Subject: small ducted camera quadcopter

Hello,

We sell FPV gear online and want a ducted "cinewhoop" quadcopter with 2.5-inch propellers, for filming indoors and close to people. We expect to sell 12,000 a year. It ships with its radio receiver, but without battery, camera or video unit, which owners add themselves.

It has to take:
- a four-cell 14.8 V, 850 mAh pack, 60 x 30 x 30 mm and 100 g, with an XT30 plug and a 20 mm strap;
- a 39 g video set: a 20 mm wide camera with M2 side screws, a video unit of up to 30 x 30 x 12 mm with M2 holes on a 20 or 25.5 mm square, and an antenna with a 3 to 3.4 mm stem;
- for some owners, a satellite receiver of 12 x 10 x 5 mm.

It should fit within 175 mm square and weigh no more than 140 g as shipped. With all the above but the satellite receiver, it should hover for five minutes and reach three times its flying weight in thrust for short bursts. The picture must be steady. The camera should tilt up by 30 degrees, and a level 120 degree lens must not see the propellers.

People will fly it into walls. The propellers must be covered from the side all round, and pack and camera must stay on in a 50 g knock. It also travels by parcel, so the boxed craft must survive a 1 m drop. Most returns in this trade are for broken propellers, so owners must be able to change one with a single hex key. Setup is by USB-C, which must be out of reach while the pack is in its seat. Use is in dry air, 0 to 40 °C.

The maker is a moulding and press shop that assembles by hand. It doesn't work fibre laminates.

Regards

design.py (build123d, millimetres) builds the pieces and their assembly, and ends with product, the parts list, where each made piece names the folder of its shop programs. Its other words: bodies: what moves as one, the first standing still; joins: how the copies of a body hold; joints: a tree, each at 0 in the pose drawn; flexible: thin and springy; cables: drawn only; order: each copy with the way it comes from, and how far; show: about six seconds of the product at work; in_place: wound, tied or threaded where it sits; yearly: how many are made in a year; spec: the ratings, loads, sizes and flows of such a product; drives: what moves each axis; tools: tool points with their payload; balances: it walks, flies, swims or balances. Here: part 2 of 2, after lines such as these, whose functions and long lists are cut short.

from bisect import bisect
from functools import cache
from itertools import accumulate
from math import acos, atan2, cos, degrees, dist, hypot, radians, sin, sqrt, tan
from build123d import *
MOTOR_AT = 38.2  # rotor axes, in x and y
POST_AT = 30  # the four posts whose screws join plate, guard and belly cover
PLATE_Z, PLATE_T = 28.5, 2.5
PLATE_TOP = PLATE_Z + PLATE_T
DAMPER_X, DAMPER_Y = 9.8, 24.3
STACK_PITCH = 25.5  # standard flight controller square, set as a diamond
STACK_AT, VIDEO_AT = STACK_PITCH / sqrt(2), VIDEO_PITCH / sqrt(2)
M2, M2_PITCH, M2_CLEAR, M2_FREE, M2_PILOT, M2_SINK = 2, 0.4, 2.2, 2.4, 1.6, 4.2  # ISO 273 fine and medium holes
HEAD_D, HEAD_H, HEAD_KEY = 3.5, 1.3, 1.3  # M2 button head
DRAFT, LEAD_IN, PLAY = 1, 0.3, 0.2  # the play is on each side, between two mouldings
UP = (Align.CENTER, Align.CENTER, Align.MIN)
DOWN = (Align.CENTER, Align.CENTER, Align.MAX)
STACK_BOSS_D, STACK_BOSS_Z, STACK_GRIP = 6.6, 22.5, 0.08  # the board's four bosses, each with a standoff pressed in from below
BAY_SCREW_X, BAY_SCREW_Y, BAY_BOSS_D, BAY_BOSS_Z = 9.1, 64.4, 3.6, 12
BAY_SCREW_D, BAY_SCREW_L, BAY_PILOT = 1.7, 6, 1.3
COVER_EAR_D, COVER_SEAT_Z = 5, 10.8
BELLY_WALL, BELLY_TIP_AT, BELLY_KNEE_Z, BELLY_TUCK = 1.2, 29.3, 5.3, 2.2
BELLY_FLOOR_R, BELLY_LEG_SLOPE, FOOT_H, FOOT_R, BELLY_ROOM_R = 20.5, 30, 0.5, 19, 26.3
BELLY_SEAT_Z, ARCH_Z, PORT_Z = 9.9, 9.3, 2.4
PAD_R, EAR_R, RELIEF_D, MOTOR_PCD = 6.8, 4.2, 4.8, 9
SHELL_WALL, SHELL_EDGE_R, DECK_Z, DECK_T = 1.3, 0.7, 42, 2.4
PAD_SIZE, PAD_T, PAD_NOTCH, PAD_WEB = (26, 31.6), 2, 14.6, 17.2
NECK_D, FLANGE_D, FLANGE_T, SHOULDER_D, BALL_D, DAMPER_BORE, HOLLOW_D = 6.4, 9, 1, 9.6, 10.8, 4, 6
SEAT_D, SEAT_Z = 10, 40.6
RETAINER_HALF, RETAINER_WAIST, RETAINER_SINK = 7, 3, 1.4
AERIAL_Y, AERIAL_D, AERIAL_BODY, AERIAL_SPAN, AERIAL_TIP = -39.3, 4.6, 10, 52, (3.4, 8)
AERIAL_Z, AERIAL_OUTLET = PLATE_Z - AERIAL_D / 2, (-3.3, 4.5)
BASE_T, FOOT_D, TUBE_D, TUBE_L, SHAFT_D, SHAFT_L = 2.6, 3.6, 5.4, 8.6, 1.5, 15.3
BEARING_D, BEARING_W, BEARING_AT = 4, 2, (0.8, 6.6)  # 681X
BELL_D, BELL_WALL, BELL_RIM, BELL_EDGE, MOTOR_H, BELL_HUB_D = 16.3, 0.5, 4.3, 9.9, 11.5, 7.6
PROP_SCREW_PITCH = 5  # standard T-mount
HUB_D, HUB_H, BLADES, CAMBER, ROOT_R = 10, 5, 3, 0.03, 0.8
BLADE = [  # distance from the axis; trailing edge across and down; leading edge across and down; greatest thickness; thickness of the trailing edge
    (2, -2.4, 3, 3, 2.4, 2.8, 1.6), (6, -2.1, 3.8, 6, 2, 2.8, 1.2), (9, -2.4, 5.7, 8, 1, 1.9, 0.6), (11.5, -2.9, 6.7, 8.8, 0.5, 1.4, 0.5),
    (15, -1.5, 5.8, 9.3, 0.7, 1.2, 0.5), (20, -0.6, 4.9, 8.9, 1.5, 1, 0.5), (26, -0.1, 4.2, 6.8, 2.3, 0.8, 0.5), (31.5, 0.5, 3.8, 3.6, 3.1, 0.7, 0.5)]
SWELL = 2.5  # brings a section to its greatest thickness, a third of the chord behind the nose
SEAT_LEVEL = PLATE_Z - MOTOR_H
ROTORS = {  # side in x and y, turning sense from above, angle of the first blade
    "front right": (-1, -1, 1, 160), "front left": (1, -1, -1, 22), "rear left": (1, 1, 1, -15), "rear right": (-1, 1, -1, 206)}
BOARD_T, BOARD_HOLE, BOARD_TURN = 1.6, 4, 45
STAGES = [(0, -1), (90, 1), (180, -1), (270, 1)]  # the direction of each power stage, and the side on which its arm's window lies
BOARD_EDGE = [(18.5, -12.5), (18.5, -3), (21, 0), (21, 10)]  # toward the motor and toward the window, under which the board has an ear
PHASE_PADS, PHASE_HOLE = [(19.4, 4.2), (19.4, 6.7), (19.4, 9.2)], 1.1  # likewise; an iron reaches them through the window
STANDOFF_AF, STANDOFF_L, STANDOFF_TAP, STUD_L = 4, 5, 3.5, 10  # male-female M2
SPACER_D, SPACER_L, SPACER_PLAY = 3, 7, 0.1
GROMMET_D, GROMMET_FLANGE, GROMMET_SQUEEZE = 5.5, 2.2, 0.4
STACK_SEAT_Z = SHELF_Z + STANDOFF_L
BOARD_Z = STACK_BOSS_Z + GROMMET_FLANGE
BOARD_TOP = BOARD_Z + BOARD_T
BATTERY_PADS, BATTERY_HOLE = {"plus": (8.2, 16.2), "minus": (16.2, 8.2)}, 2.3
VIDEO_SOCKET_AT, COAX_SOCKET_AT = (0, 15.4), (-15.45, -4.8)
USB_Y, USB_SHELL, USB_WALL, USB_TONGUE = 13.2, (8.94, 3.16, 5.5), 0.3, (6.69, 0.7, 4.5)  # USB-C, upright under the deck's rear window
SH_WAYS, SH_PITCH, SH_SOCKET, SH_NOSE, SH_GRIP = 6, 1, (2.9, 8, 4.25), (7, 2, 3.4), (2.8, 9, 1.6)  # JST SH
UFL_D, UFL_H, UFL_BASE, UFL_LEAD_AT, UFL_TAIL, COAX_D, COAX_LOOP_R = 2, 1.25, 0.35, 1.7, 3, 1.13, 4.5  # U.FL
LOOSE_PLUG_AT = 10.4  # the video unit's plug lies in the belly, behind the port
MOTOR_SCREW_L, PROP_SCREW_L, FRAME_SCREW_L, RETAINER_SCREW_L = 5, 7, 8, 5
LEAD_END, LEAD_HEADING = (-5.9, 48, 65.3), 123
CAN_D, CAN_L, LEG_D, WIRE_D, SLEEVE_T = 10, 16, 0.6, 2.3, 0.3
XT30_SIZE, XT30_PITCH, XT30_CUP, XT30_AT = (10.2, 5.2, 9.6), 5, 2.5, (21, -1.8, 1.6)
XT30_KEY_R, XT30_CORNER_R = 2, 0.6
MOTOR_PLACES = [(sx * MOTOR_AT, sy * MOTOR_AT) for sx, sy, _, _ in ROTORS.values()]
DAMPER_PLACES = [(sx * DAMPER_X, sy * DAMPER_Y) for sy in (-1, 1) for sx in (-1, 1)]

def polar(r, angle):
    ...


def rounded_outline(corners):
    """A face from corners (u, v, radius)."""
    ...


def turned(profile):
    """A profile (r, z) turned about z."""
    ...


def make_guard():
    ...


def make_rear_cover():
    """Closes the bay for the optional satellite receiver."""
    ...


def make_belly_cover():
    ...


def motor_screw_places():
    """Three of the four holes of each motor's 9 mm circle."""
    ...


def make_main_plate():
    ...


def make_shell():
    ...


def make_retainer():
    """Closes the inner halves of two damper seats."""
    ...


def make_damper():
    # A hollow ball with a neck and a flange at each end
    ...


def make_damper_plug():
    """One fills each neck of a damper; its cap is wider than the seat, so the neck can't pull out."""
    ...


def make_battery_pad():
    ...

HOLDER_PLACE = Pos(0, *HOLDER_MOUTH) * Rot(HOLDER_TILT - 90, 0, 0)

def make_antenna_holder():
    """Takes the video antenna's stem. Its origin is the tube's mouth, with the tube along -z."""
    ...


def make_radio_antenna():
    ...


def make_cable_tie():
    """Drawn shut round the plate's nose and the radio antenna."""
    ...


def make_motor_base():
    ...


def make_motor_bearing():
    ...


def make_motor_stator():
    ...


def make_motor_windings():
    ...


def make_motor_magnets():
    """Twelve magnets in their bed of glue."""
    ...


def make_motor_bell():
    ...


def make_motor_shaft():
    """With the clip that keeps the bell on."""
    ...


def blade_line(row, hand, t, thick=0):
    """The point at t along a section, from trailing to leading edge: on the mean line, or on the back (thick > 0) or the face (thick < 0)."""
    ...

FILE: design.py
def blade_rows(count=15):
    """Sections at even steps, on a smooth curve through the rows of BLADE."""
    span = [row[0] for row in BLADE]
    rates = [[(q - p) / (b[0] - a[0]) for p, q in zip(a, b)] for a, b in zip(BLADE, BLADE[1:])]
    slopes = [rates[0], *([2 * p * q / (p + q) if p * q > 0 else 0 for p, q in zip(a, b)] for a, b in zip(rates, rates[1:])), rates[-1]]
    rows = []
    for step in range(count):
        u = span[0] + (span[-1] - span[0]) * step / (count - 1)
        k = min(bisect(span, u), len(span) - 1) - 1
        h = span[k + 1] - span[k]
        t = (u - span[k]) / h
        rows.append([(1 + 2 * t) * (1 - t) ** 2 * a + t * (1 - t) ** 2 * h * p + t * t * (3 - 2 * t) * b + t * t * (t - 1) * h * q for a, b, p, q in zip(BLADE[k], BLADE[k + 1], slopes[k], slopes[k + 1])])
    return rows


def blade(hand):
    """Cambered aerofoils with a round nose, which run out to a fine trailing edge."""
    sections = []
    for row in blade_rows():
        body, tail = row[-2:]
        way = [(1 - (k / 4) ** 2, k / 4) for k in range(-4, 5)]  # along the face, round the nose and along the back
        skin = Edge.make_spline([blade_line(row, hand, t, side * (tail + SWELL * (body - tail / 2) * t)) for t, side in way], parameters=list(range(len(way))))
        sections.append(Face(Wire([skin, Edge.make_spline([skin @ 1, skin @ 0], [skin % 1, skin % 0])])))
    with BuildPart() as one:
        loft(sections)
    return one.part


def propeller(hand):
    with BuildPart() as prop:
        Cylinder(HUB_D / 2, HUB_H, align=DOWN, rotation=(0, 0, -40 * hand))
        with PolarLocations(0, BLADES):
            add(blade(hand))
        roots = [e for e in prop.edges() if all(hypot((p := e @ t).X, p.Y) < HUB_D / 2 + 0.01 and 0.01 - HUB_H < p.Z < -0.01 for t in (0, 0.5, 1))]
        fillet(roots, ROOT_R)
        CounterSinkHole(SHAFT_D / 2, SHAFT_D / 2 + LEAD_IN, HUB_H + 1, 90)
        with GridLocations(PROP_SCREW_PITCH, 0, 2, 1):
            Hole(M2_CLEAR / 2, HUB_H + 1)
    return prop.part


@cache
def make_propeller_ccw():
    return propeller(1)


@cache
def make_propeller_cw():
    return propeller(-1)


# ---------------------------------------------------------------- board, plugs and screws

BOARD_PLACE = Pos(0, 0, BOARD_Z) * Rot(0, 0, BOARD_TURN)
COAX_PLACE = BOARD_PLACE * Pos(*COAX_SOCKET_AT)
VIDEO_PLACE = BOARD_PLACE * Pos(*VIDEO_SOCKET_AT) * Rot(0, 0, 90)
LOOSE_PLUG_Z = FOOT_H + BELLY_WALL + SH_GRIP[0] / 2
LOOSE_PLUG_PLACE = Rot(0, 0, BOARD_TURN - 90) * Pos(LOOSE_PLUG_AT, 0, LOOSE_PLUG_Z) * Rot(0, 90, 0)
LEAD_PLACE = Pos(*LEAD_END) * Rot(0, 0, LEAD_HEADING)
WIRE_BEDS = {"plus": polar((CAN_D + WIRE_D) / 2 + 0.1, 140), "minus": polar((CAN_D + WIRE_D) / 2 + 0.1, 175)}  # where the wires lie on the capacitor


def on_stage(stage, out, across):
    """A place on the board: so far toward the stage's motor, and so far toward its arm's window."""
    turn, side = stage
    u, v, _ = Vector(out, side * across).rotate(Axis.Z, turn)
    return round(u, 3), round(v, 3)


def board_corners():
    return [on_stage(stage, *corner) for stage in STAGES for corner in BOARD_EDGE[::stage[1]]]


@cache
def make_control_board():
    with BuildPart() as board:
        with BuildSketch():
            Polygon(*board_corners(), align=None)
            with GridLocations(STACK_PITCH, STACK_PITCH, 2, 2):
                Circle(BOARD_HOLE / 2, mode=Mode.SUBTRACT)
            with Locations(*BATTERY_PADS.values()):
                Circle(BATTERY_HOLE / 2, mode=Mode.SUBTRACT)
            with Locations(*[on_stage(stage, *pad) for stage in STAGES for pad in PHASE_PADS]):
                Circle(PHASE_HOLE / 2, mode=Mode.SUBTRACT)
        extrude(amount=BOARD_T)
    return board.part


@cache
def make_standoff():
    """Its stud carries the board; its tapped end, flush with the shelf, takes a video unit with the standard 25.5 mm square."""
    with BuildPart() as standoff:
        with BuildSketch():
            RegularPolygon(STANDOFF_AF / 2, 6, major_radius=False, rotation=30)
        extrude(amount=-STANDOFF_L)
        Cylinder(M2 / 2, STUD_L, align=UP)
        chamfer(standoff.edges().group_by(Axis.Z)[-1], 0.25)
        with Locations((0, 0, -STANDOFF_L)):
            Cylinder(M2 / 2, STANDOFF_TAP, align=UP, mode=Mode.SUBTRACT)
    return standoff.part


@cache
def make_spacer():
    """The lock nut clamps it onto the standoff's shoulder, so its length sets the grommet's squeeze."""
    with BuildPart() as spacer:
        Cylinder(SPACER_D / 2, SPACER_L, align=UP)
        Cylinder(M2_CLEAR / 2, SPACER_L, align=UP, mode=Mode.SUBTRACT)
    return spacer.part


@cache
def make_grommet():
    """Drawn at its free height."""
    r, neck, bore, top = GROMMET_D / 2, BOARD_HOLE / 2, SPACER_D / 2 - 0.05, 2 * GROMMET_FLANGE + BOARD_T + GROMMET_SQUEEZE
    return turned([(bore, 0), (r - 0.5, 0), (r, 0.5), (r, GROMMET_FLANGE), (neck, GROMMET_FLANGE), (neck, GROMMET_FLANGE + BOARD_T), (r, GROMMET_FLANGE + BOARD_T),
                   (r, top - 0.5), (r - 0.5, top), (bore, top)])


@cache
def make_usb_socket():
    """USB-C, upright; it stands on z = 0."""
    wide, deep, high = USB_SHELL
    with BuildPart() as socket:
        with BuildSketch():
            SlotOverall(wide, deep)
        extrude(amount=high)
        with BuildSketch(Plane.XY.offset(USB_WALL)):
            SlotOverall(wide - 2 * USB_WALL, deep - 2 * USB_WALL)
        extrude(amount=high, mode=Mode.SUBTRACT)
        Box(*USB_TONGUE, align=UP)
    return socket.part


def sh_nose(grip=0):
    """The keyed nose of a JST SH plug, and the room for it in its socket."""
    with BuildPart() as nose:
        with BuildSketch():
            Rectangle(SH_NOSE[1], SH_NOSE[0] + grip)
            with Locations((SH_NOSE[1] / 2, 0)):
                Rectangle(0.6, SH_WAYS - 0.4, mode=Mode.SUBTRACT)
        extrude(amount=SH_NOSE[2])
    return nose.part


@cache
def make_video_socket():
    """JST SH, top entry; it hangs from z = 0."""
    with BuildPart() as socket:
        Box(*SH_SOCKET, align=DOWN)
        with Locations((0, 0, -SH_SOCKET[2])):
            add(sh_nose(), mode=Mode.SUBTRACT)
    return socket.part


@cache
def make_video_plug():
    """JST SH: the nose stands on z = 0, and the wires leave below."""
    with BuildPart() as plug:
        add(sh_nose(grip=0.04))
        chamfer(plug.edges().group_by(Axis.Z)[-1], 0.1)
        Box(SH_GRIP[0], SH_NOSE[0], SH_GRIP[2], align=DOWN)
        with Locations((0, 0, -SH_GRIP[2])):
            Box(*SH_GRIP[:2], 1, align=UP)
            with GridLocations(0, SH_PITCH, 1, SH_WAYS):
                Box(1.2, 0.75, 2 * SH_GRIP[2], mode=Mode.SUBTRACT)
    return plug.part


@cache
def make_antenna_socket():
    """U.FL; it hangs from z = 0."""
    with BuildPart() as socket:
        Box(2.6, 2.6, UFL_BASE, align=DOWN)
        Cylinder(UFL_D / 2, UFL_H, align=DOWN)
    return socket.part


@cache
def make_antenna_plug():
    """U.FL, drawn as mated; its lead leaves along -y."""
    with BuildPart() as plug:
        with Locations((0, 0, -UFL_BASE)):
            Cylinder(UFL_D / 2 + 0.4, 2, align=DOWN)
        with Locations((0, 0, -UFL_LEAD_AT)):
            Box(1.5, UFL_TAIL, 1.3, align=(Align.CENTER, Align.MAX, Align.CENTER))
        Cylinder(UFL_D / 2, UFL_H, align=DOWN, mode=Mode.SUBTRACT)
    return plug.part


@cache
def make_battery_plug():
    """XT30, male, along +x; its two solder cups stand out behind."""
    high, wide, long = XT30_SIZE
    with BuildPart() as plug:
        with BuildSketch(Plane.YZ):
            add(rounded_outline([(-wide / 2, -high / 2, XT30_KEY_R), (wide / 2, -high / 2, XT30_KEY_R), (wide / 2, high / 2, XT30_CORNER_R), (-wide / 2, high / 2, XT30_CORNER_R)]))
        extrude(amount=long, dir=(1, 0, 0))
        with BuildSketch(Plane.YZ.offset(long)):
            RectangleRounded(wide - 1.2, high - 1.2, 1.5)
        extrude(amount=-6, mode=Mode.SUBTRACT)
        with BuildSketch(Plane.YZ.offset(-XT30_CUP)):
            with GridLocations(0, XT30_PITCH, 1, 2):
                Circle(1)
        extrude(amount=long + 1.5)
        with BuildSketch(Plane.YZ.offset(-XT30_CUP)):
            with GridLocations(0, XT30_PITCH, 1, 2):
                Circle(LEG_D / 2 + 0.02)
        extrude(amount=XT30_CUP, mode=Mode.SUBTRACT)
        with Locations((2, 0, 0)):
            with GridLocations(0, wide, 1, 2):
                Box(1, 0.6, high - 4, mode=Mode.SUBTRACT)  # grip
    return plug.part


@cache
def make_capacitor():
    """Along +x; its two legs are bent to the plug's solder cups."""
    along, side, up = XT30_AT
    with BuildPart() as can:
        with Locations(Rot(0, 90, 0)):
            add(turned([(0, 0.2), (CAN_D / 2 - 1.2, 0.2), (CAN_D / 2 - 1.2, 0), (CAN_D / 2 - 0.4, 0), (CAN_D / 2, 0.4), (CAN_D / 2, CAN_L - 2.6), (CAN_D / 2 - 0.4, CAN_L - 2.1),
                        (CAN_D / 2, CAN_L - 1.6), (CAN_D / 2, CAN_L - 0.4), (CAN_D / 2 - 0.4, CAN_L), (0, CAN_L)]))
        with BuildSketch(Plane.YZ):
            with PolarLocations(CAN_D / 6, 3, 90):
                Rectangle(CAN_D / 3, 0.3)
        extrude(amount=0.35, mode=Mode.SUBTRACT)  # scored vent
        for z in (XT30_PITCH / 2, -XT30_PITCH / 2):
            with BuildSketch(Plane.YZ.offset(CAN_L - 0.1)):
                with Locations((0, z)):
                    Circle(LEG_D / 2)
            with BuildSketch(Plane.YZ.offset(along - XT30_CUP - 0.2)) as knee:
                with Locations((side, up + z)):
                    Circle(LEG_D / 2)
            loft()
            extrude(knee.sketch, XT30_CUP, dir=(1, 0, 0))
    return can.part


def band(x, circles, grow):
    """The face inside a band drawn round circles (y, z, radius), which are listed anticlockwise."""
    def rim(circle, angle):
        return Vector(x, *circle[:2]) + Vector(0, *polar(circle[2] + grow, angle))

    pairs = list(zip(circles, circles[1:] + circles[:1]))
    leaves = [degrees(atan2(b[1] - a[1], b[0] - a[0]) - acos((a[2] - b[2]) / dist(a[:2], b[:2]))) for a, b in pairs]
    edges = []
    for (a, b), start, end in zip(pairs, leaves[-1:] + leaves, leaves):
        edges += [Edge.make_three_point_arc(rim(a, start), rim(a, start + (end - start) % 360 / 2), rim(a, end)), Edge.make_line(rim(a, end), rim(b, end))]
    return Face(Wire(edges))


@cache
def make_sleeve():
    """Clear heat-shrink over capacitor, wires, solder cups and plug: it insulates the joints and takes the pull off them."""
    (high, wide, long), (along, side, up) = XT30_SIZE, XT30_AT
    can = [(0, -0.01, CAN_D / 2), (0, 0.01, CAN_D / 2), *[(*bed, WIRE_D / 2 + 0.3) for bed in WIRE_BEDS.values()]]
    plug = [(side + sy * (wide / 2 - r), up + sz * (high / 2 - r), r) for sy, sz, r in ((1, -1, XT30_KEY_R), (1, 1, XT30_CORNER_R), (-1, 1, XT30_CORNER_R), (-1, -1, XT30_KEY_R))]
    stations = ((-1.5, can), (CAN_L, can), (along, plug), (along + long - 1, plug))
    with BuildPart() as sleeve:
        for grow, mode in ((SLEEVE_T, Mode.ADD), (0, Mode.SUBTRACT)):
            loft([band(x, circles, grow) for x, circles in stations], ruled=True, mode=mode)
    return sleeve.part


@cache
def make_button_screw(length):
    with BuildPart() as screw:
        with BuildSketch(Plane.XZ):
            with BuildLine():
                Polyline((HEAD_KEY * 0.7, HEAD_H), (0, HEAD_H), (0, -length), (M2 / 2 - 0.25, -length), (M2 / 2, -length + 0.25), (M2 / 2, 0), (HEAD_D / 2, 0), (HEAD_D / 2, 0.3))
                RadiusArc((HEAD_D / 2, 0.3), (HEAD_KEY * 0.7, HEAD_H), -1.8)
            make_face()
        revolve(axis=Axis.Z)
        with BuildSketch(Plane.XY.offset(HEAD_H)):
            RegularPolygon(HEAD_KEY / 2, 6, major_radius=False)
        extrude(amount=-0.9, mode=Mode.SUBTRACT)
    return screw.part


@cache
def make_cover_screw():
    with BuildPart() as screw:
        add(turned([(0, -BAY_SCREW_L), (0.15, -BAY_SCREW_L), (BAY_SCREW_D / 2, -BAY_SCREW_L + 1.4), (BAY_SCREW_D / 2, 0), (1.6, 0), (1.6, 0.8), (1.1, 1.4), (0, 1.4)]))
        with Locations((0, 0, 1.4)):
            Box(1.9, 0.45, 1.6, mode=Mode.SUBTRACT)
            Box(0.45, 1.9, 1.6, mode=Mode.SUBTRACT)
    return screw.part


@cache
def make_lock_nut():
    with BuildPart() as nut:
        with BuildSketch():
            RegularPolygon(2, 6, major_radius=False)
        extrude(amount=1.6)
        add(turned([(0, 1.6), (1.9, 1.6), (1.6, 2.2), (0, 2.2)]))
        Cylinder(M2 / 2, 6, mode=Mode.SUBTRACT)
    return nut.part


FLIP = Rot(180, 0, 0)
stators = [Pos(x, y, PLATE_Z) for x, y in MOTOR_PLACES]
rotors = [place * Rot(0, 0, row[3]) for place, row in zip(stators, ROTORS.values())]
hubs = [place * Pos(0, 0, -MOTOR_H) for place in rotors]
quarters = [Rot(0, 0, a) for a in range(0, 360, 90)]

if __name__ == "__main__":
    assembly = Compound(children=[
        Location() * make_guard(),  # Guard-1
        Pos(0, 0, PLATE_Z) * make_main_plate(),  # Main plate-1
        Location() * make_belly_cover(),  # Belly cover-1
        Location() * make_rear_cover(),  # Rear cover-1
        Location() * make_shell(),  # Shell-1
        Pos(0, 0, DECK_Z) * make_battery_pad(),  # Battery pad-1
        *[Pos(x, y) * make_damper() for x, y in DAMPER_PLACES],  # Damper
        *[Pos(x, y) * end * make_damper_plug() for end in (Pos(0, 0, SEAT_Z + FLANGE_T), Pos(0, 0, PLATE_Z - FLANGE_T) * FLIP) for x, y in DAMPER_PLACES],  # Damper plug
        *[Pos(0, y) * make_retainer() for y in (-DAMPER_Y, DAMPER_Y)],  # Retainer
        HOLDER_PLACE * make_antenna_holder(),  # Antenna holder-1
        Pos(0, AERIAL_Y, AERIAL_Z) * make_radio_antenna(),  # Radio antenna-1
        Location() * make_cable_tie(),  # Cable tie-1
        *[place * make_motor_base() for place in stators],  # Motor base
        *[place * Pos(0, 0, -z) * make_motor_bearing() for place in stators for z in BEARING_AT],  # Motor bearing
        *[place * make_motor_stator() for place in stators],  # Motor stator
        *[place * make_motor_windings() for place in stators],  # Motor windings
        *[place * make_motor_bell() for place in rotors],  # Motor bell
        *[place * make_motor_magnets() for place in rotors],  # Motor magnets
        *[place * make_motor_shaft() for place in rotors],  # Motor shaft
        *[place * make_propeller_ccw() for place in hubs[0::2]],  # Propeller CCW
        *[place * make_propeller_cw() for place in hubs[1::2]],  # Propeller CW
        BOARD_PLACE * make_control_board(),  # Control board-1
        *[q * Pos(STACK_AT, 0, STACK_BOSS_Z) * make_grommet() for q in quarters],  # Grommet
        *[q * Pos(STACK_AT, 0, STACK_SEAT_Z) * make_standoff() for q in quarters],  # Standoff
        *[q * Pos(STACK_AT, 0, STACK_SEAT_Z) * make_spacer() for q in quarters],  # Spacer
        Pos(0, USB_Y, BOARD_TOP) * make_usb_socket(),  # USB socket-1
        VIDEO_PLACE * make_video_socket(),  # Video socket-1
        VIDEO_PLACE * Pos(0, 0, -SH_SOCKET[2]) * make_video_plug(),  # Video plug-1
        LOOSE_PLUG_PLACE * make_video_plug(),  # Video plug-2
        COAX_PLACE * make_antenna_socket(),  # Antenna socket-1
        COAX_PLACE * Rot(0, 0, 180 - BOARD_TURN) * make_antenna_plug(),  # Antenna plug-1
        LEAD_PLACE * Pos(*XT30_AT) * make_battery_plug(),  # Battery plug-1
        LEAD_PLACE * make_capacitor(),  # Capacitor-1
        LEAD_PLACE * make_sleeve(),  # Sleeve-1
        *[Pos(x, y, PLATE_TOP) * make_button_screw(MOTOR_SCREW_L) for x, y in motor_screw_places()],  # Motor screw
        *[place * Pos(s * PROP_SCREW_PITCH / 2, 0, -HUB_H) * FLIP * make_button_screw(PROP_SCREW_L) for place in hubs for s in (-1, 1)],  # Propeller screw
        *[q * end * make_button_screw(FRAME_SCREW_L) for end in (Pos(POST_AT, 0, PLATE_TOP), Pos(POST_AT, 0, BELLY_SEAT_Z) * FLIP) for q in quarters],  # Frame screw
        *[q * Pos(STACK_AT, 0, STACK_SEAT_Z + SPACER_L) * make_lock_nut() for q in quarters],  # Lock nut
        *[Pos(0, y, DECK_Z - RETAINER_SINK) * make_button_screw(RETAINER_SCREW_L) for y in (-DAMPER_Y, DAMPER_Y)],  # Retainer screw
        *[Pos(s * BAY_SCREW_X, BAY_SCREW_Y, COVER_SEAT_Z) * FLIP * make_cover_screw() for s in (-1, 1)],  # Cover screw
    ])

MOTOR = "brushless outrunner motor 1303.5, 4500 KV, 16.8 V 10 A, shaft 1.5"
BLACK = "#1e1e20 plastic"
RED = "#ff4a22 plastic"


def copies(name, count, first=1):
    return [f"{name}-{k}" for k in range(first, first + count)]


def made(folder, material, finish):
    return {"folder": folder, "material": material, "finish": finish}


def button_screw(length, forming=False, patch=False):
    """A thread-forming screw forms its own, self-locking thread in the nylon; a nylon patch locks a screw in the motor's aluminium."""
    return {"bought": f"{'thread-forming ' * forming}button head socket screw M2x{length}{', with locking patch' * patch}", "material": "steel", "finish": "blackened steel", "grams": round(0.06 + 0.02 * length, 2),
            "threads": [{"male": True, "d": M2, "pitch": -M2_PITCH if forming else M2_PITCH, "from": [0, 0, 0], "to": [0, 0, -length]}]}


def tapped(places, z0, z1):
    return [{"male": False, "d": M2, "pitch": M2_PITCH, "from": [x, y, z0], "to": [x, y, z1]} for x, y in places]


def on_board(u, v, z):
    return list((BOARD_PLACE * Pos(u, v, z)).position)

def on_lead(*point):
    return list((LEAD_PLACE * Pos(*point)).position)


def cable(d, finish, points):
    """Through points (x, y, z), each with the direction from the one before it to the one after."""
    ends = [points[0], *points, points[-1]]
    return {"d": d, "finish": finish, "through": [["airframe", list(p), list((Vector(b) - Vector(a)).normalized())] for a, p, b in zip(ends, points, ends[2:])]}


def phase_wire(stage, k):
    """From a motor's windings under its inner bar, then in a slack bow through the arm's window and down into its pad."""
    reach, (out, across) = MOTOR_AT * sqrt(2), PHASE_PADS[k + 1]
    way = [(reach - 5, 0.9 * k, PLATE_Z - 3.9), (reach - 6.6, k, PLATE_Z - 2.4), (reach - 10, k, PLATE_Z - 0.8), (reach - 18, k + 0.2, PLATE_Z - 0.6),
           (out + 11, 0.6 * k + 0.4 * across, PLATE_Z - 0.65), (out + 6.5, across, PLATE_Z - 0.1), (out + 3, across + 0.2, PLATE_Z + 0.6), (out + 0.6, across, PLATE_Z - 0.5), (out, across, BOARD_TOP)]
    return cable(1, "black rubber", [on_board(*on_stage(stage, a, b), z - BOARD_Z) for a, b, z in way])


def battery_wire(pole, colour, side, free):
    """From the board up through the plate, aft between the dampers, out through the shell's tail and along the capacitor to the plug."""
    along, across, up = XT30_AT
    cup = up + side * -XT30_PITCH / 2
    way = [on_board(*BATTERY_PADS[pole], BOARD_T), (side * 5.3, 17.7, 29.6), (side * 3.6, 21.3, 33.4), (side * 2.7, 27, 34.5), (side * 2.6, 33, 35.3), *free,
           on_lead(-1, *WIRE_BEDS[pole]), on_lead(CAN_L / 2, *WIRE_BEDS[pole]), on_lead(CAN_L - 0.5, *WIRE_BEDS[pole]), on_lead(along - 1, across - 1.2, cup)]
    return cable(WIRE_D, colour, way)


def video_wire(way, colour):
    """From the plug under the board, down through the shelf and across to the plug in the belly."""
    k = ((SH_WAYS + 1) / 2 - way) * SH_PITCH
    v, z = VIDEO_SOCKET_AT[1], BOARD_Z - SH_SOCKET[2] - SH_GRIP[2]
    points = [(v, z), (v - 0.1, z - 2), (v - 1.2, 13), (10.5, 8), (4, 4.8), (-4, LOOSE_PLUG_Z + 0.1), (SH_GRIP[2] - LOOSE_PLUG_AT, LOOSE_PLUG_Z)]
    return cable(0.7, f"{colour} plastic", [on_board(k, along, up - BOARD_Z) for along, up in points])


def coaxial_lead():
    """From the radio antenna past the front post, and in a spare loop under the board to its plug."""
    x, y, z = COAX_PLACE.position + Vector(0, UFL_TAIL, -UFL_LEAD_AT)
    side, start = AERIAL_OUTLET[0], AERIAL_Y + AERIAL_OUTLET[1]
    loop = [(x + COAX_LOOP_R + dx, y + 2 + dy, z - 0.4) for dx, dy in (polar(COAX_LOOP_R, a) for a in range(-30, 180, 45))]
    return cable(COAX_D, "black rubber", [(side, start, AERIAL_Z), (side - 0.3, -POST_AT, AERIAL_Z - 0.8), (side - 1, -25, z + 0.9), (side - 1.3, -19, z), (side - 0.2, -15, z - 0.2), *loop, (x, y, z)])


ROTOR_BODIES = {f"{name} rotor": [f"Motor bell-{k}", f"Motor magnets-{k}", f"Motor shaft-{k}", f"Propeller {'CCW' if row[2] > 0 else 'CW'}-{(k + 1) // 2}", *copies("Propeller screw", 2, 2 * k - 1)]
                for k, (name, row) in enumerate(ROTORS.items(), 1)}
MOTOR_UNITS = [[f"Motor {part}-{k}" for part in ("base", "stator", "windings", "bell", "magnets", "shaft")] + copies("Motor bearing", 2, 2 * k - 1) for k in range(1, 5)]
ABOVE, BELOW = [0, 0, 1], [0, 0, -1]

product = {
    "name": "Ducted 2.5-inch pusher camera quadcopter",
    "yearly": 12000,
    "balances": True,
    "pieces": {
        "Guard": made("guard", "PA6", BLACK),
        "Main plate": made("main_plate", "aluminium 7075-T6", "black anodised"),
        "Belly cover": made("belly_cover", "PA6", BLACK),
        "Rear cover": made("rear_cover", "PA6", BLACK),
        "Shell": made("shell", "PA6", BLACK),
        "Battery pad": made("battery_pad", "rubber", "black rubber"),
        "Damper": made("damper", "silicone", "#4f9fd0 plastic"),
        "Damper plug": made("damper_plug", "PA6", BLACK),
        "Retainer": made("retainer", "aluminium 7075-T6", "black anodised"),
        "Antenna holder": made("antenna_holder", "TPU", BLACK),
        # Tinted nylon fills the blades' thin edges, for which polycarbonate would need 1 mm
        "Propeller CCW": made("propeller_ccw", "PA6", RED),
        "Propeller CW": made("propeller_cw", "PA6", RED),
        "Control board": made("control_board", "FR4", "black"),
        "Motor base": {"bought": MOTOR, "material": "aluminium 7075", "finish": "black anodised", "grams": 0.7, "threads": tapped([polar(MOTOR_PCD / 2, a) for a in range(0, 360, 90)], 0, -BASE_T)},
        "Motor bearing": {"bought": MOTOR, "material": "bearing steel", "finish": "steel", "grams": 0.12},
        "Motor stator": {"bought": MOTOR, "material": "silicon steel", "finish": "#5a5a32 paint", "grams": 1.5},
        "Motor windings": {"bought": MOTOR, "material": "copper", "finish": "copper", "grams": 1.2},
        "Motor bell": {"bought": MOTOR, "material": "aluminium and steel", "finish": "black anodised", "grams": 1.4, "threads": tapped([(s * PROP_SCREW_PITCH / 2, 0) for s in (-1, 1)], -MOTOR_H, -MOTOR_H + 2)},
        "Motor magnets": {"bought": MOTOR, "material": "neodymium", "finish": "nickel", "grams": 1.2},
        "Motor shaft": {"bought": MOTOR, "material": "hardened steel", "finish": "steel", "grams": 0.22},
        "Radio antenna": {"bought": "T dipole antenna 2.4 GHz with coaxial lead", "material": "copper in PVC", "finish": "black plastic", "grams": 0.8},
        "Cable tie": {"bought": "nylon cable tie, 3.6 wide", "material": "PA6", "finish": "black plastic", "grams": 0.15},
        "Grommet": {"bought": "silicone flight controller grommet, bore 3, for a 4 mm hole", "material": "silicone", "finish": "black rubber", "grams": 0.1},
        "Standoff": {"bought": f"male-female hexagon standoff M2 x {STANDOFF_L} + {STUD_L}, {STANDOFF_AF} across flats", "material": "steel", "finish": "blackened steel", "grams": 0.7,
                     "threads": [{"male": True, "d": M2, "pitch": M2_PITCH, "from": [0, 0, 0], "to": [0, 0, STUD_L]}, *tapped([(0, 0)], -STANDOFF_L, STANDOFF_TAP - STANDOFF_L)]},
        "Spacer": {"bought": f"round spacer M2 x {SPACER_L}, bore {M2_CLEAR}, outside {SPACER_D}", "material": "brass", "finish": "brass", "grams": 0.19},
        "USB socket": {"bought": "USB-C receptacle, upright, 16 pins, 5.5 high", "material": "stainless steel 304", "finish": "nickel", "grams": 0.5},
        "Antenna socket": {"bought": "U.FL receptacle, surface mount", "material": "brass", "finish": "brass", "grams": 0.02},
        "Antenna plug": {"bought": "U.FL plug for 1.13 mm coaxial cable", "material": "brass", "finish": "brass", "grams": 0.04},
        "Video socket": {"bought": "JST SH header, top entry, 6 ways, 1 A", "material": "PA6", "finish": "white plastic", "grams": 0.1},
        "Video plug": {"bought": "JST SH plug, 6 ways, 1 A", "material": "PA6", "finish": "white plastic", "grams": 0.1},
        "Battery plug": {"bought": "XT30 plug, male, 30 A, 40 A peak", "material": "PA6 and brass", "finish": "#55565a plastic", "grams": 1},
        "Capacitor": {"bought": "electrolytic capacitor 470 uF 35 V, low ESR, 10 x 16", "material": "aluminium", "finish": "black plastic", "grams": 1.9},
        "Sleeve": {"bought": "clear heat-shrink tube 16 mm, 2:1", "material": "polyolefin", "finish": "clear", "grams": 0.3, "flexible": True},
        "Motor screw": button_screw(MOTOR_SCREW_L, patch=True),
        "Propeller screw": button_screw(PROP_SCREW_L, patch=True),
        "Frame screw": button_screw(FRAME_SCREW_L, True),
        "Retainer screw": button_screw(RETAINER_SCREW_L, True),
        "Cover screw": {"bought": f"TAPPING {BAY_SCREW_D}x{BAY_SCREW_L}", "finish": "blackened steel"},
        "Lock nut": {"bought": "ISO10511 M2"}},
    "bodies": {"airframe": ["Guard-1"], **ROTOR_BODIES},
    "joins": [
        ["Battery pad-1", "Shell-1", "glue"],  # self-adhesive sheet
        *[[damper, other, "snap"] for damper in copies("Damper", 4) for other in ("Main plate-1", "Shell-1")],
        *[[plug, damper, "snap"] for plug, damper in zip(copies("Damper plug", 8), 2 * copies("Damper", 4))],
        *[[grommet, "Control board-1", "snap"] for grommet in copies("Grommet", 4)],
        *[[standoff, "Guard-1", "press"] for standoff in copies("Standoff", 4)],
        ["USB socket-1", "Control board-1", "solder"],
        ["Cable tie-1", "Main plate-1", "tie"], ["Cable tie-1", "Radio antenna-1", "tie"],
        ["Video socket-1", "Control board-1", "solder"], ["Video plug-1", "Video socket-1", "press"],  # the plug's friction lock
        ["Antenna socket-1", "Control board-1", "solder"], ["Antenna plug-1", "Antenna socket-1", "press"],  # the plug's sprung shell clicks over the socket
        ["Capacitor-1", "Battery plug-1", "solder"], ["Sleeve-1", "Capacitor-1", "press"]],  # shrunk on by heat
    "joints": [{"name": name, "type": "hinge", "on": "airframe", "moves": f"{name} rotor", "at": [x, y, SEAT_LEVEL], "axis": [0, 0, row[2]]} for (name, row), (x, y) in zip(ROTORS.items(), MOTOR_PLACES)],
    # 2.12 mN m/A: 5.7 A rated and 9.4 A peak. Hovering at 260 g takes about 21,000 rpm and 4 mN m; full throttle, 45,000 rpm, takes about 19 mN m, or 9 A
    "drives": [{"joint": name, "by": [f"Motor stator-{k}", f"Motor magnets-{k}"], "rated": 0.012, "peak": 0.02, "speed": 270000, "brake": False} for k, name in enumerate(ROTORS, 1)],
    "tools": [{"on": "Battery pad-1", "at": [0, 0, DECK_Z + PAD_T], "payload_kg": 0.139}],
    # Rails: 14.8 V (4 cells), 23 A rated and 38 A in bursts, from the XT30 plug through two 18 AWG silicone wires to the board, with the 470 uF capacitor
    #   across the plug; 5 V 1 A from the board's step-down converter; 3.3 V 0.5 A from a linear regulator on that, for the speed controllers;
    #   4.5 V 0.15 A through one diode from the 5 V and one from USB, and from it a second 3.3 V 0.1 A for flight controller, gyroscope and receiver.
    # pulling the plug isolates it, and the battery divider warns of a low pack.
    # Motors: each takes 9.4 A peak from its own three-phase bridge on the board, through three 26 AWG wires soldered into pads under its arm's window.
    #   The bridge senses the back-EMF, so there are no encoders or brakes; the disarm switch on the radio, or loss of its signal, cuts all four, and USB power keeps them locked.
    # Sensors: gyroscope, battery divider, a divider on the USB supply, a thermistor beside the bridges, by which the controller limits the throttle,
    #   and a current shunt, by which it holds the pack's current to 38 A, are on the board;
    #   the receiver takes the radio antenna's coaxial lead through a low-pass filter. The USB-C socket, guarded by a TVS array, is reached through the deck, with the pack off.
    # Video unit: 14.8 V 1 A, ground, a serial pair and a control line, through the six-way lead, whose far plug waits for the owner's unit.
    # Satellite receiver: 4.5 V 50 mA, ground and a serial pair, on four solder pads under the board, for the owner's receiver in the rear bay.
    "cables": [
        battery_wire("plus", "#e8392a plastic", -1, [(-1.6, 37.6, 40.3), (0.9, 39.3, 47), (2.6, 41.3, 55), (2.4, 45, 63.5)]),
        battery_wire("minus", "black rubber", 1, [(3.6, 37.6, 40.3), (4.8, 39.8, 47), (5.6, 42.5, 54), (4, 46.5, 61.5)]),
        *[phase_wire(stage, k) for stage in STAGES for k in (-1, 0, 1)],
        *[video_wire(way, colour) for way, colour in enumerate(("red", "black", "white", "grey", "brown", "yellow"), 1)],
        coaxial_lead()],
    "order": [
        {"put": ["Guard-1"]},
        {"put": copies("Standoff", 4), "from": BELOW, "travel": 25},
        {"put": ["Antenna holder-1"], "from": ABOVE, "travel": 15},
        # On the bench, with both faces open, the board takes the radio antenna's plug, and the battery lead is soldered to it
        {"group": "board", "steps": [
            {"put": ["Control board-1"]},
            {"put": ["Video socket-1", "Antenna socket-1"], "from": BELOW, "travel": 6},
            {"put": ["USB socket-1"], "from": ABOVE, "travel": 6},
            {"put": ["Antenna plug-1"], "from": BELOW, "travel": 6},
            {"put": copies("Grommet", 4), "from": ABOVE, "travel": 8},
            {"put": copies("Spacer", 4), "from": ABOVE, "travel": 10}]},
        {"group": "lead", "steps": [
            {"put": ["Battery plug-1"]},
            {"put": ["Capacitor-1"], "from": [*polar(-1, LEAD_HEADING), 0], "travel": 10},
            {"put": ["Sleeve-1"], "in_place": "threaded"}]},  # slid on wide and shrunk
        # The battery lead and the radio antenna come down with the board, on their wires
        {"put": ["@board"], "from": ABOVE, "travel": 15},
        {"put": ["@lead"], "from": ABOVE, "travel": 15},
        {"put": ["Radio antenna-1"], "from": ABOVE, "travel": 15},
        {"put": copies("Lock nut", 4), "from": ABOVE, "travel": 8},
        {"group": "plate", "steps": [
            {"put": ["Main plate-1"]},
            {"put": copies("Damper", 4), "from": ABOVE, "travel": 8},
            {"put": copies("Damper plug", 4, 5), "from": BELOW, "travel": 8},
            *[{"put": unit, "from": BELOW, "travel": 10} for unit in MOTOR_UNITS],
            {"put": copies("Motor screw", 12), "from": ABOVE, "travel": 8}]},
        # The battery plug passes through the plate's rear window
        {"put": ["@plate"], "from": ABOVE, "travel": 25},
        {"put": copies("Frame screw", 4), "from": ABOVE, "travel": 12},
        {"put": ["Cable tie-1"], "in_place": "tied"},
        # The motor leads are soldered now, through the arms' windows; the shell's tail slips over the battery wires by its slit
        {"put": ["Shell-1"], "from": ABOVE, "travel": 30},
        {"put": copies("Retainer", 2), "from": ABOVE, "travel": 10},
        {"put": copies("Retainer screw", 2), "from": ABOVE, "travel": 10},
        {"put": copies("Damper plug", 4), "from": ABOVE, "travel": 8},
        {"put": ["Battery pad-1"], "from": ABOVE, "travel": 8},
        {"put": copies("Video plug", 2), "from": BELOW, "travel": 15},
        {"put": ["Belly cover-1"], "from": BELOW, "travel": 20},
        {"put": copies("Frame screw", 4, 5), "from": BELOW, "travel": 18},
        {"put": ["Rear cover-1"], "from": BELOW, "travel": 15},
        {"put": copies("Cover screw", 2), "from": BELOW, "travel": 12},
        {"put": copies("Propeller CCW", 2) + copies("Propeller CW", 2), "from": BELOW, "travel": 15},
        {"put": copies("Propeller screw", 8), "from": BELOW, "travel": 12}],
    "show": [{"move": {name: turns * 360 for name in ROTORS}, "seconds": seconds, "steady": True} for turns, seconds in ((1, 1.5), (4, 2), (10, 2.5))],
    "spec": {"size": [156, 156, None], "grams": 120, "volts": 14.8},
}
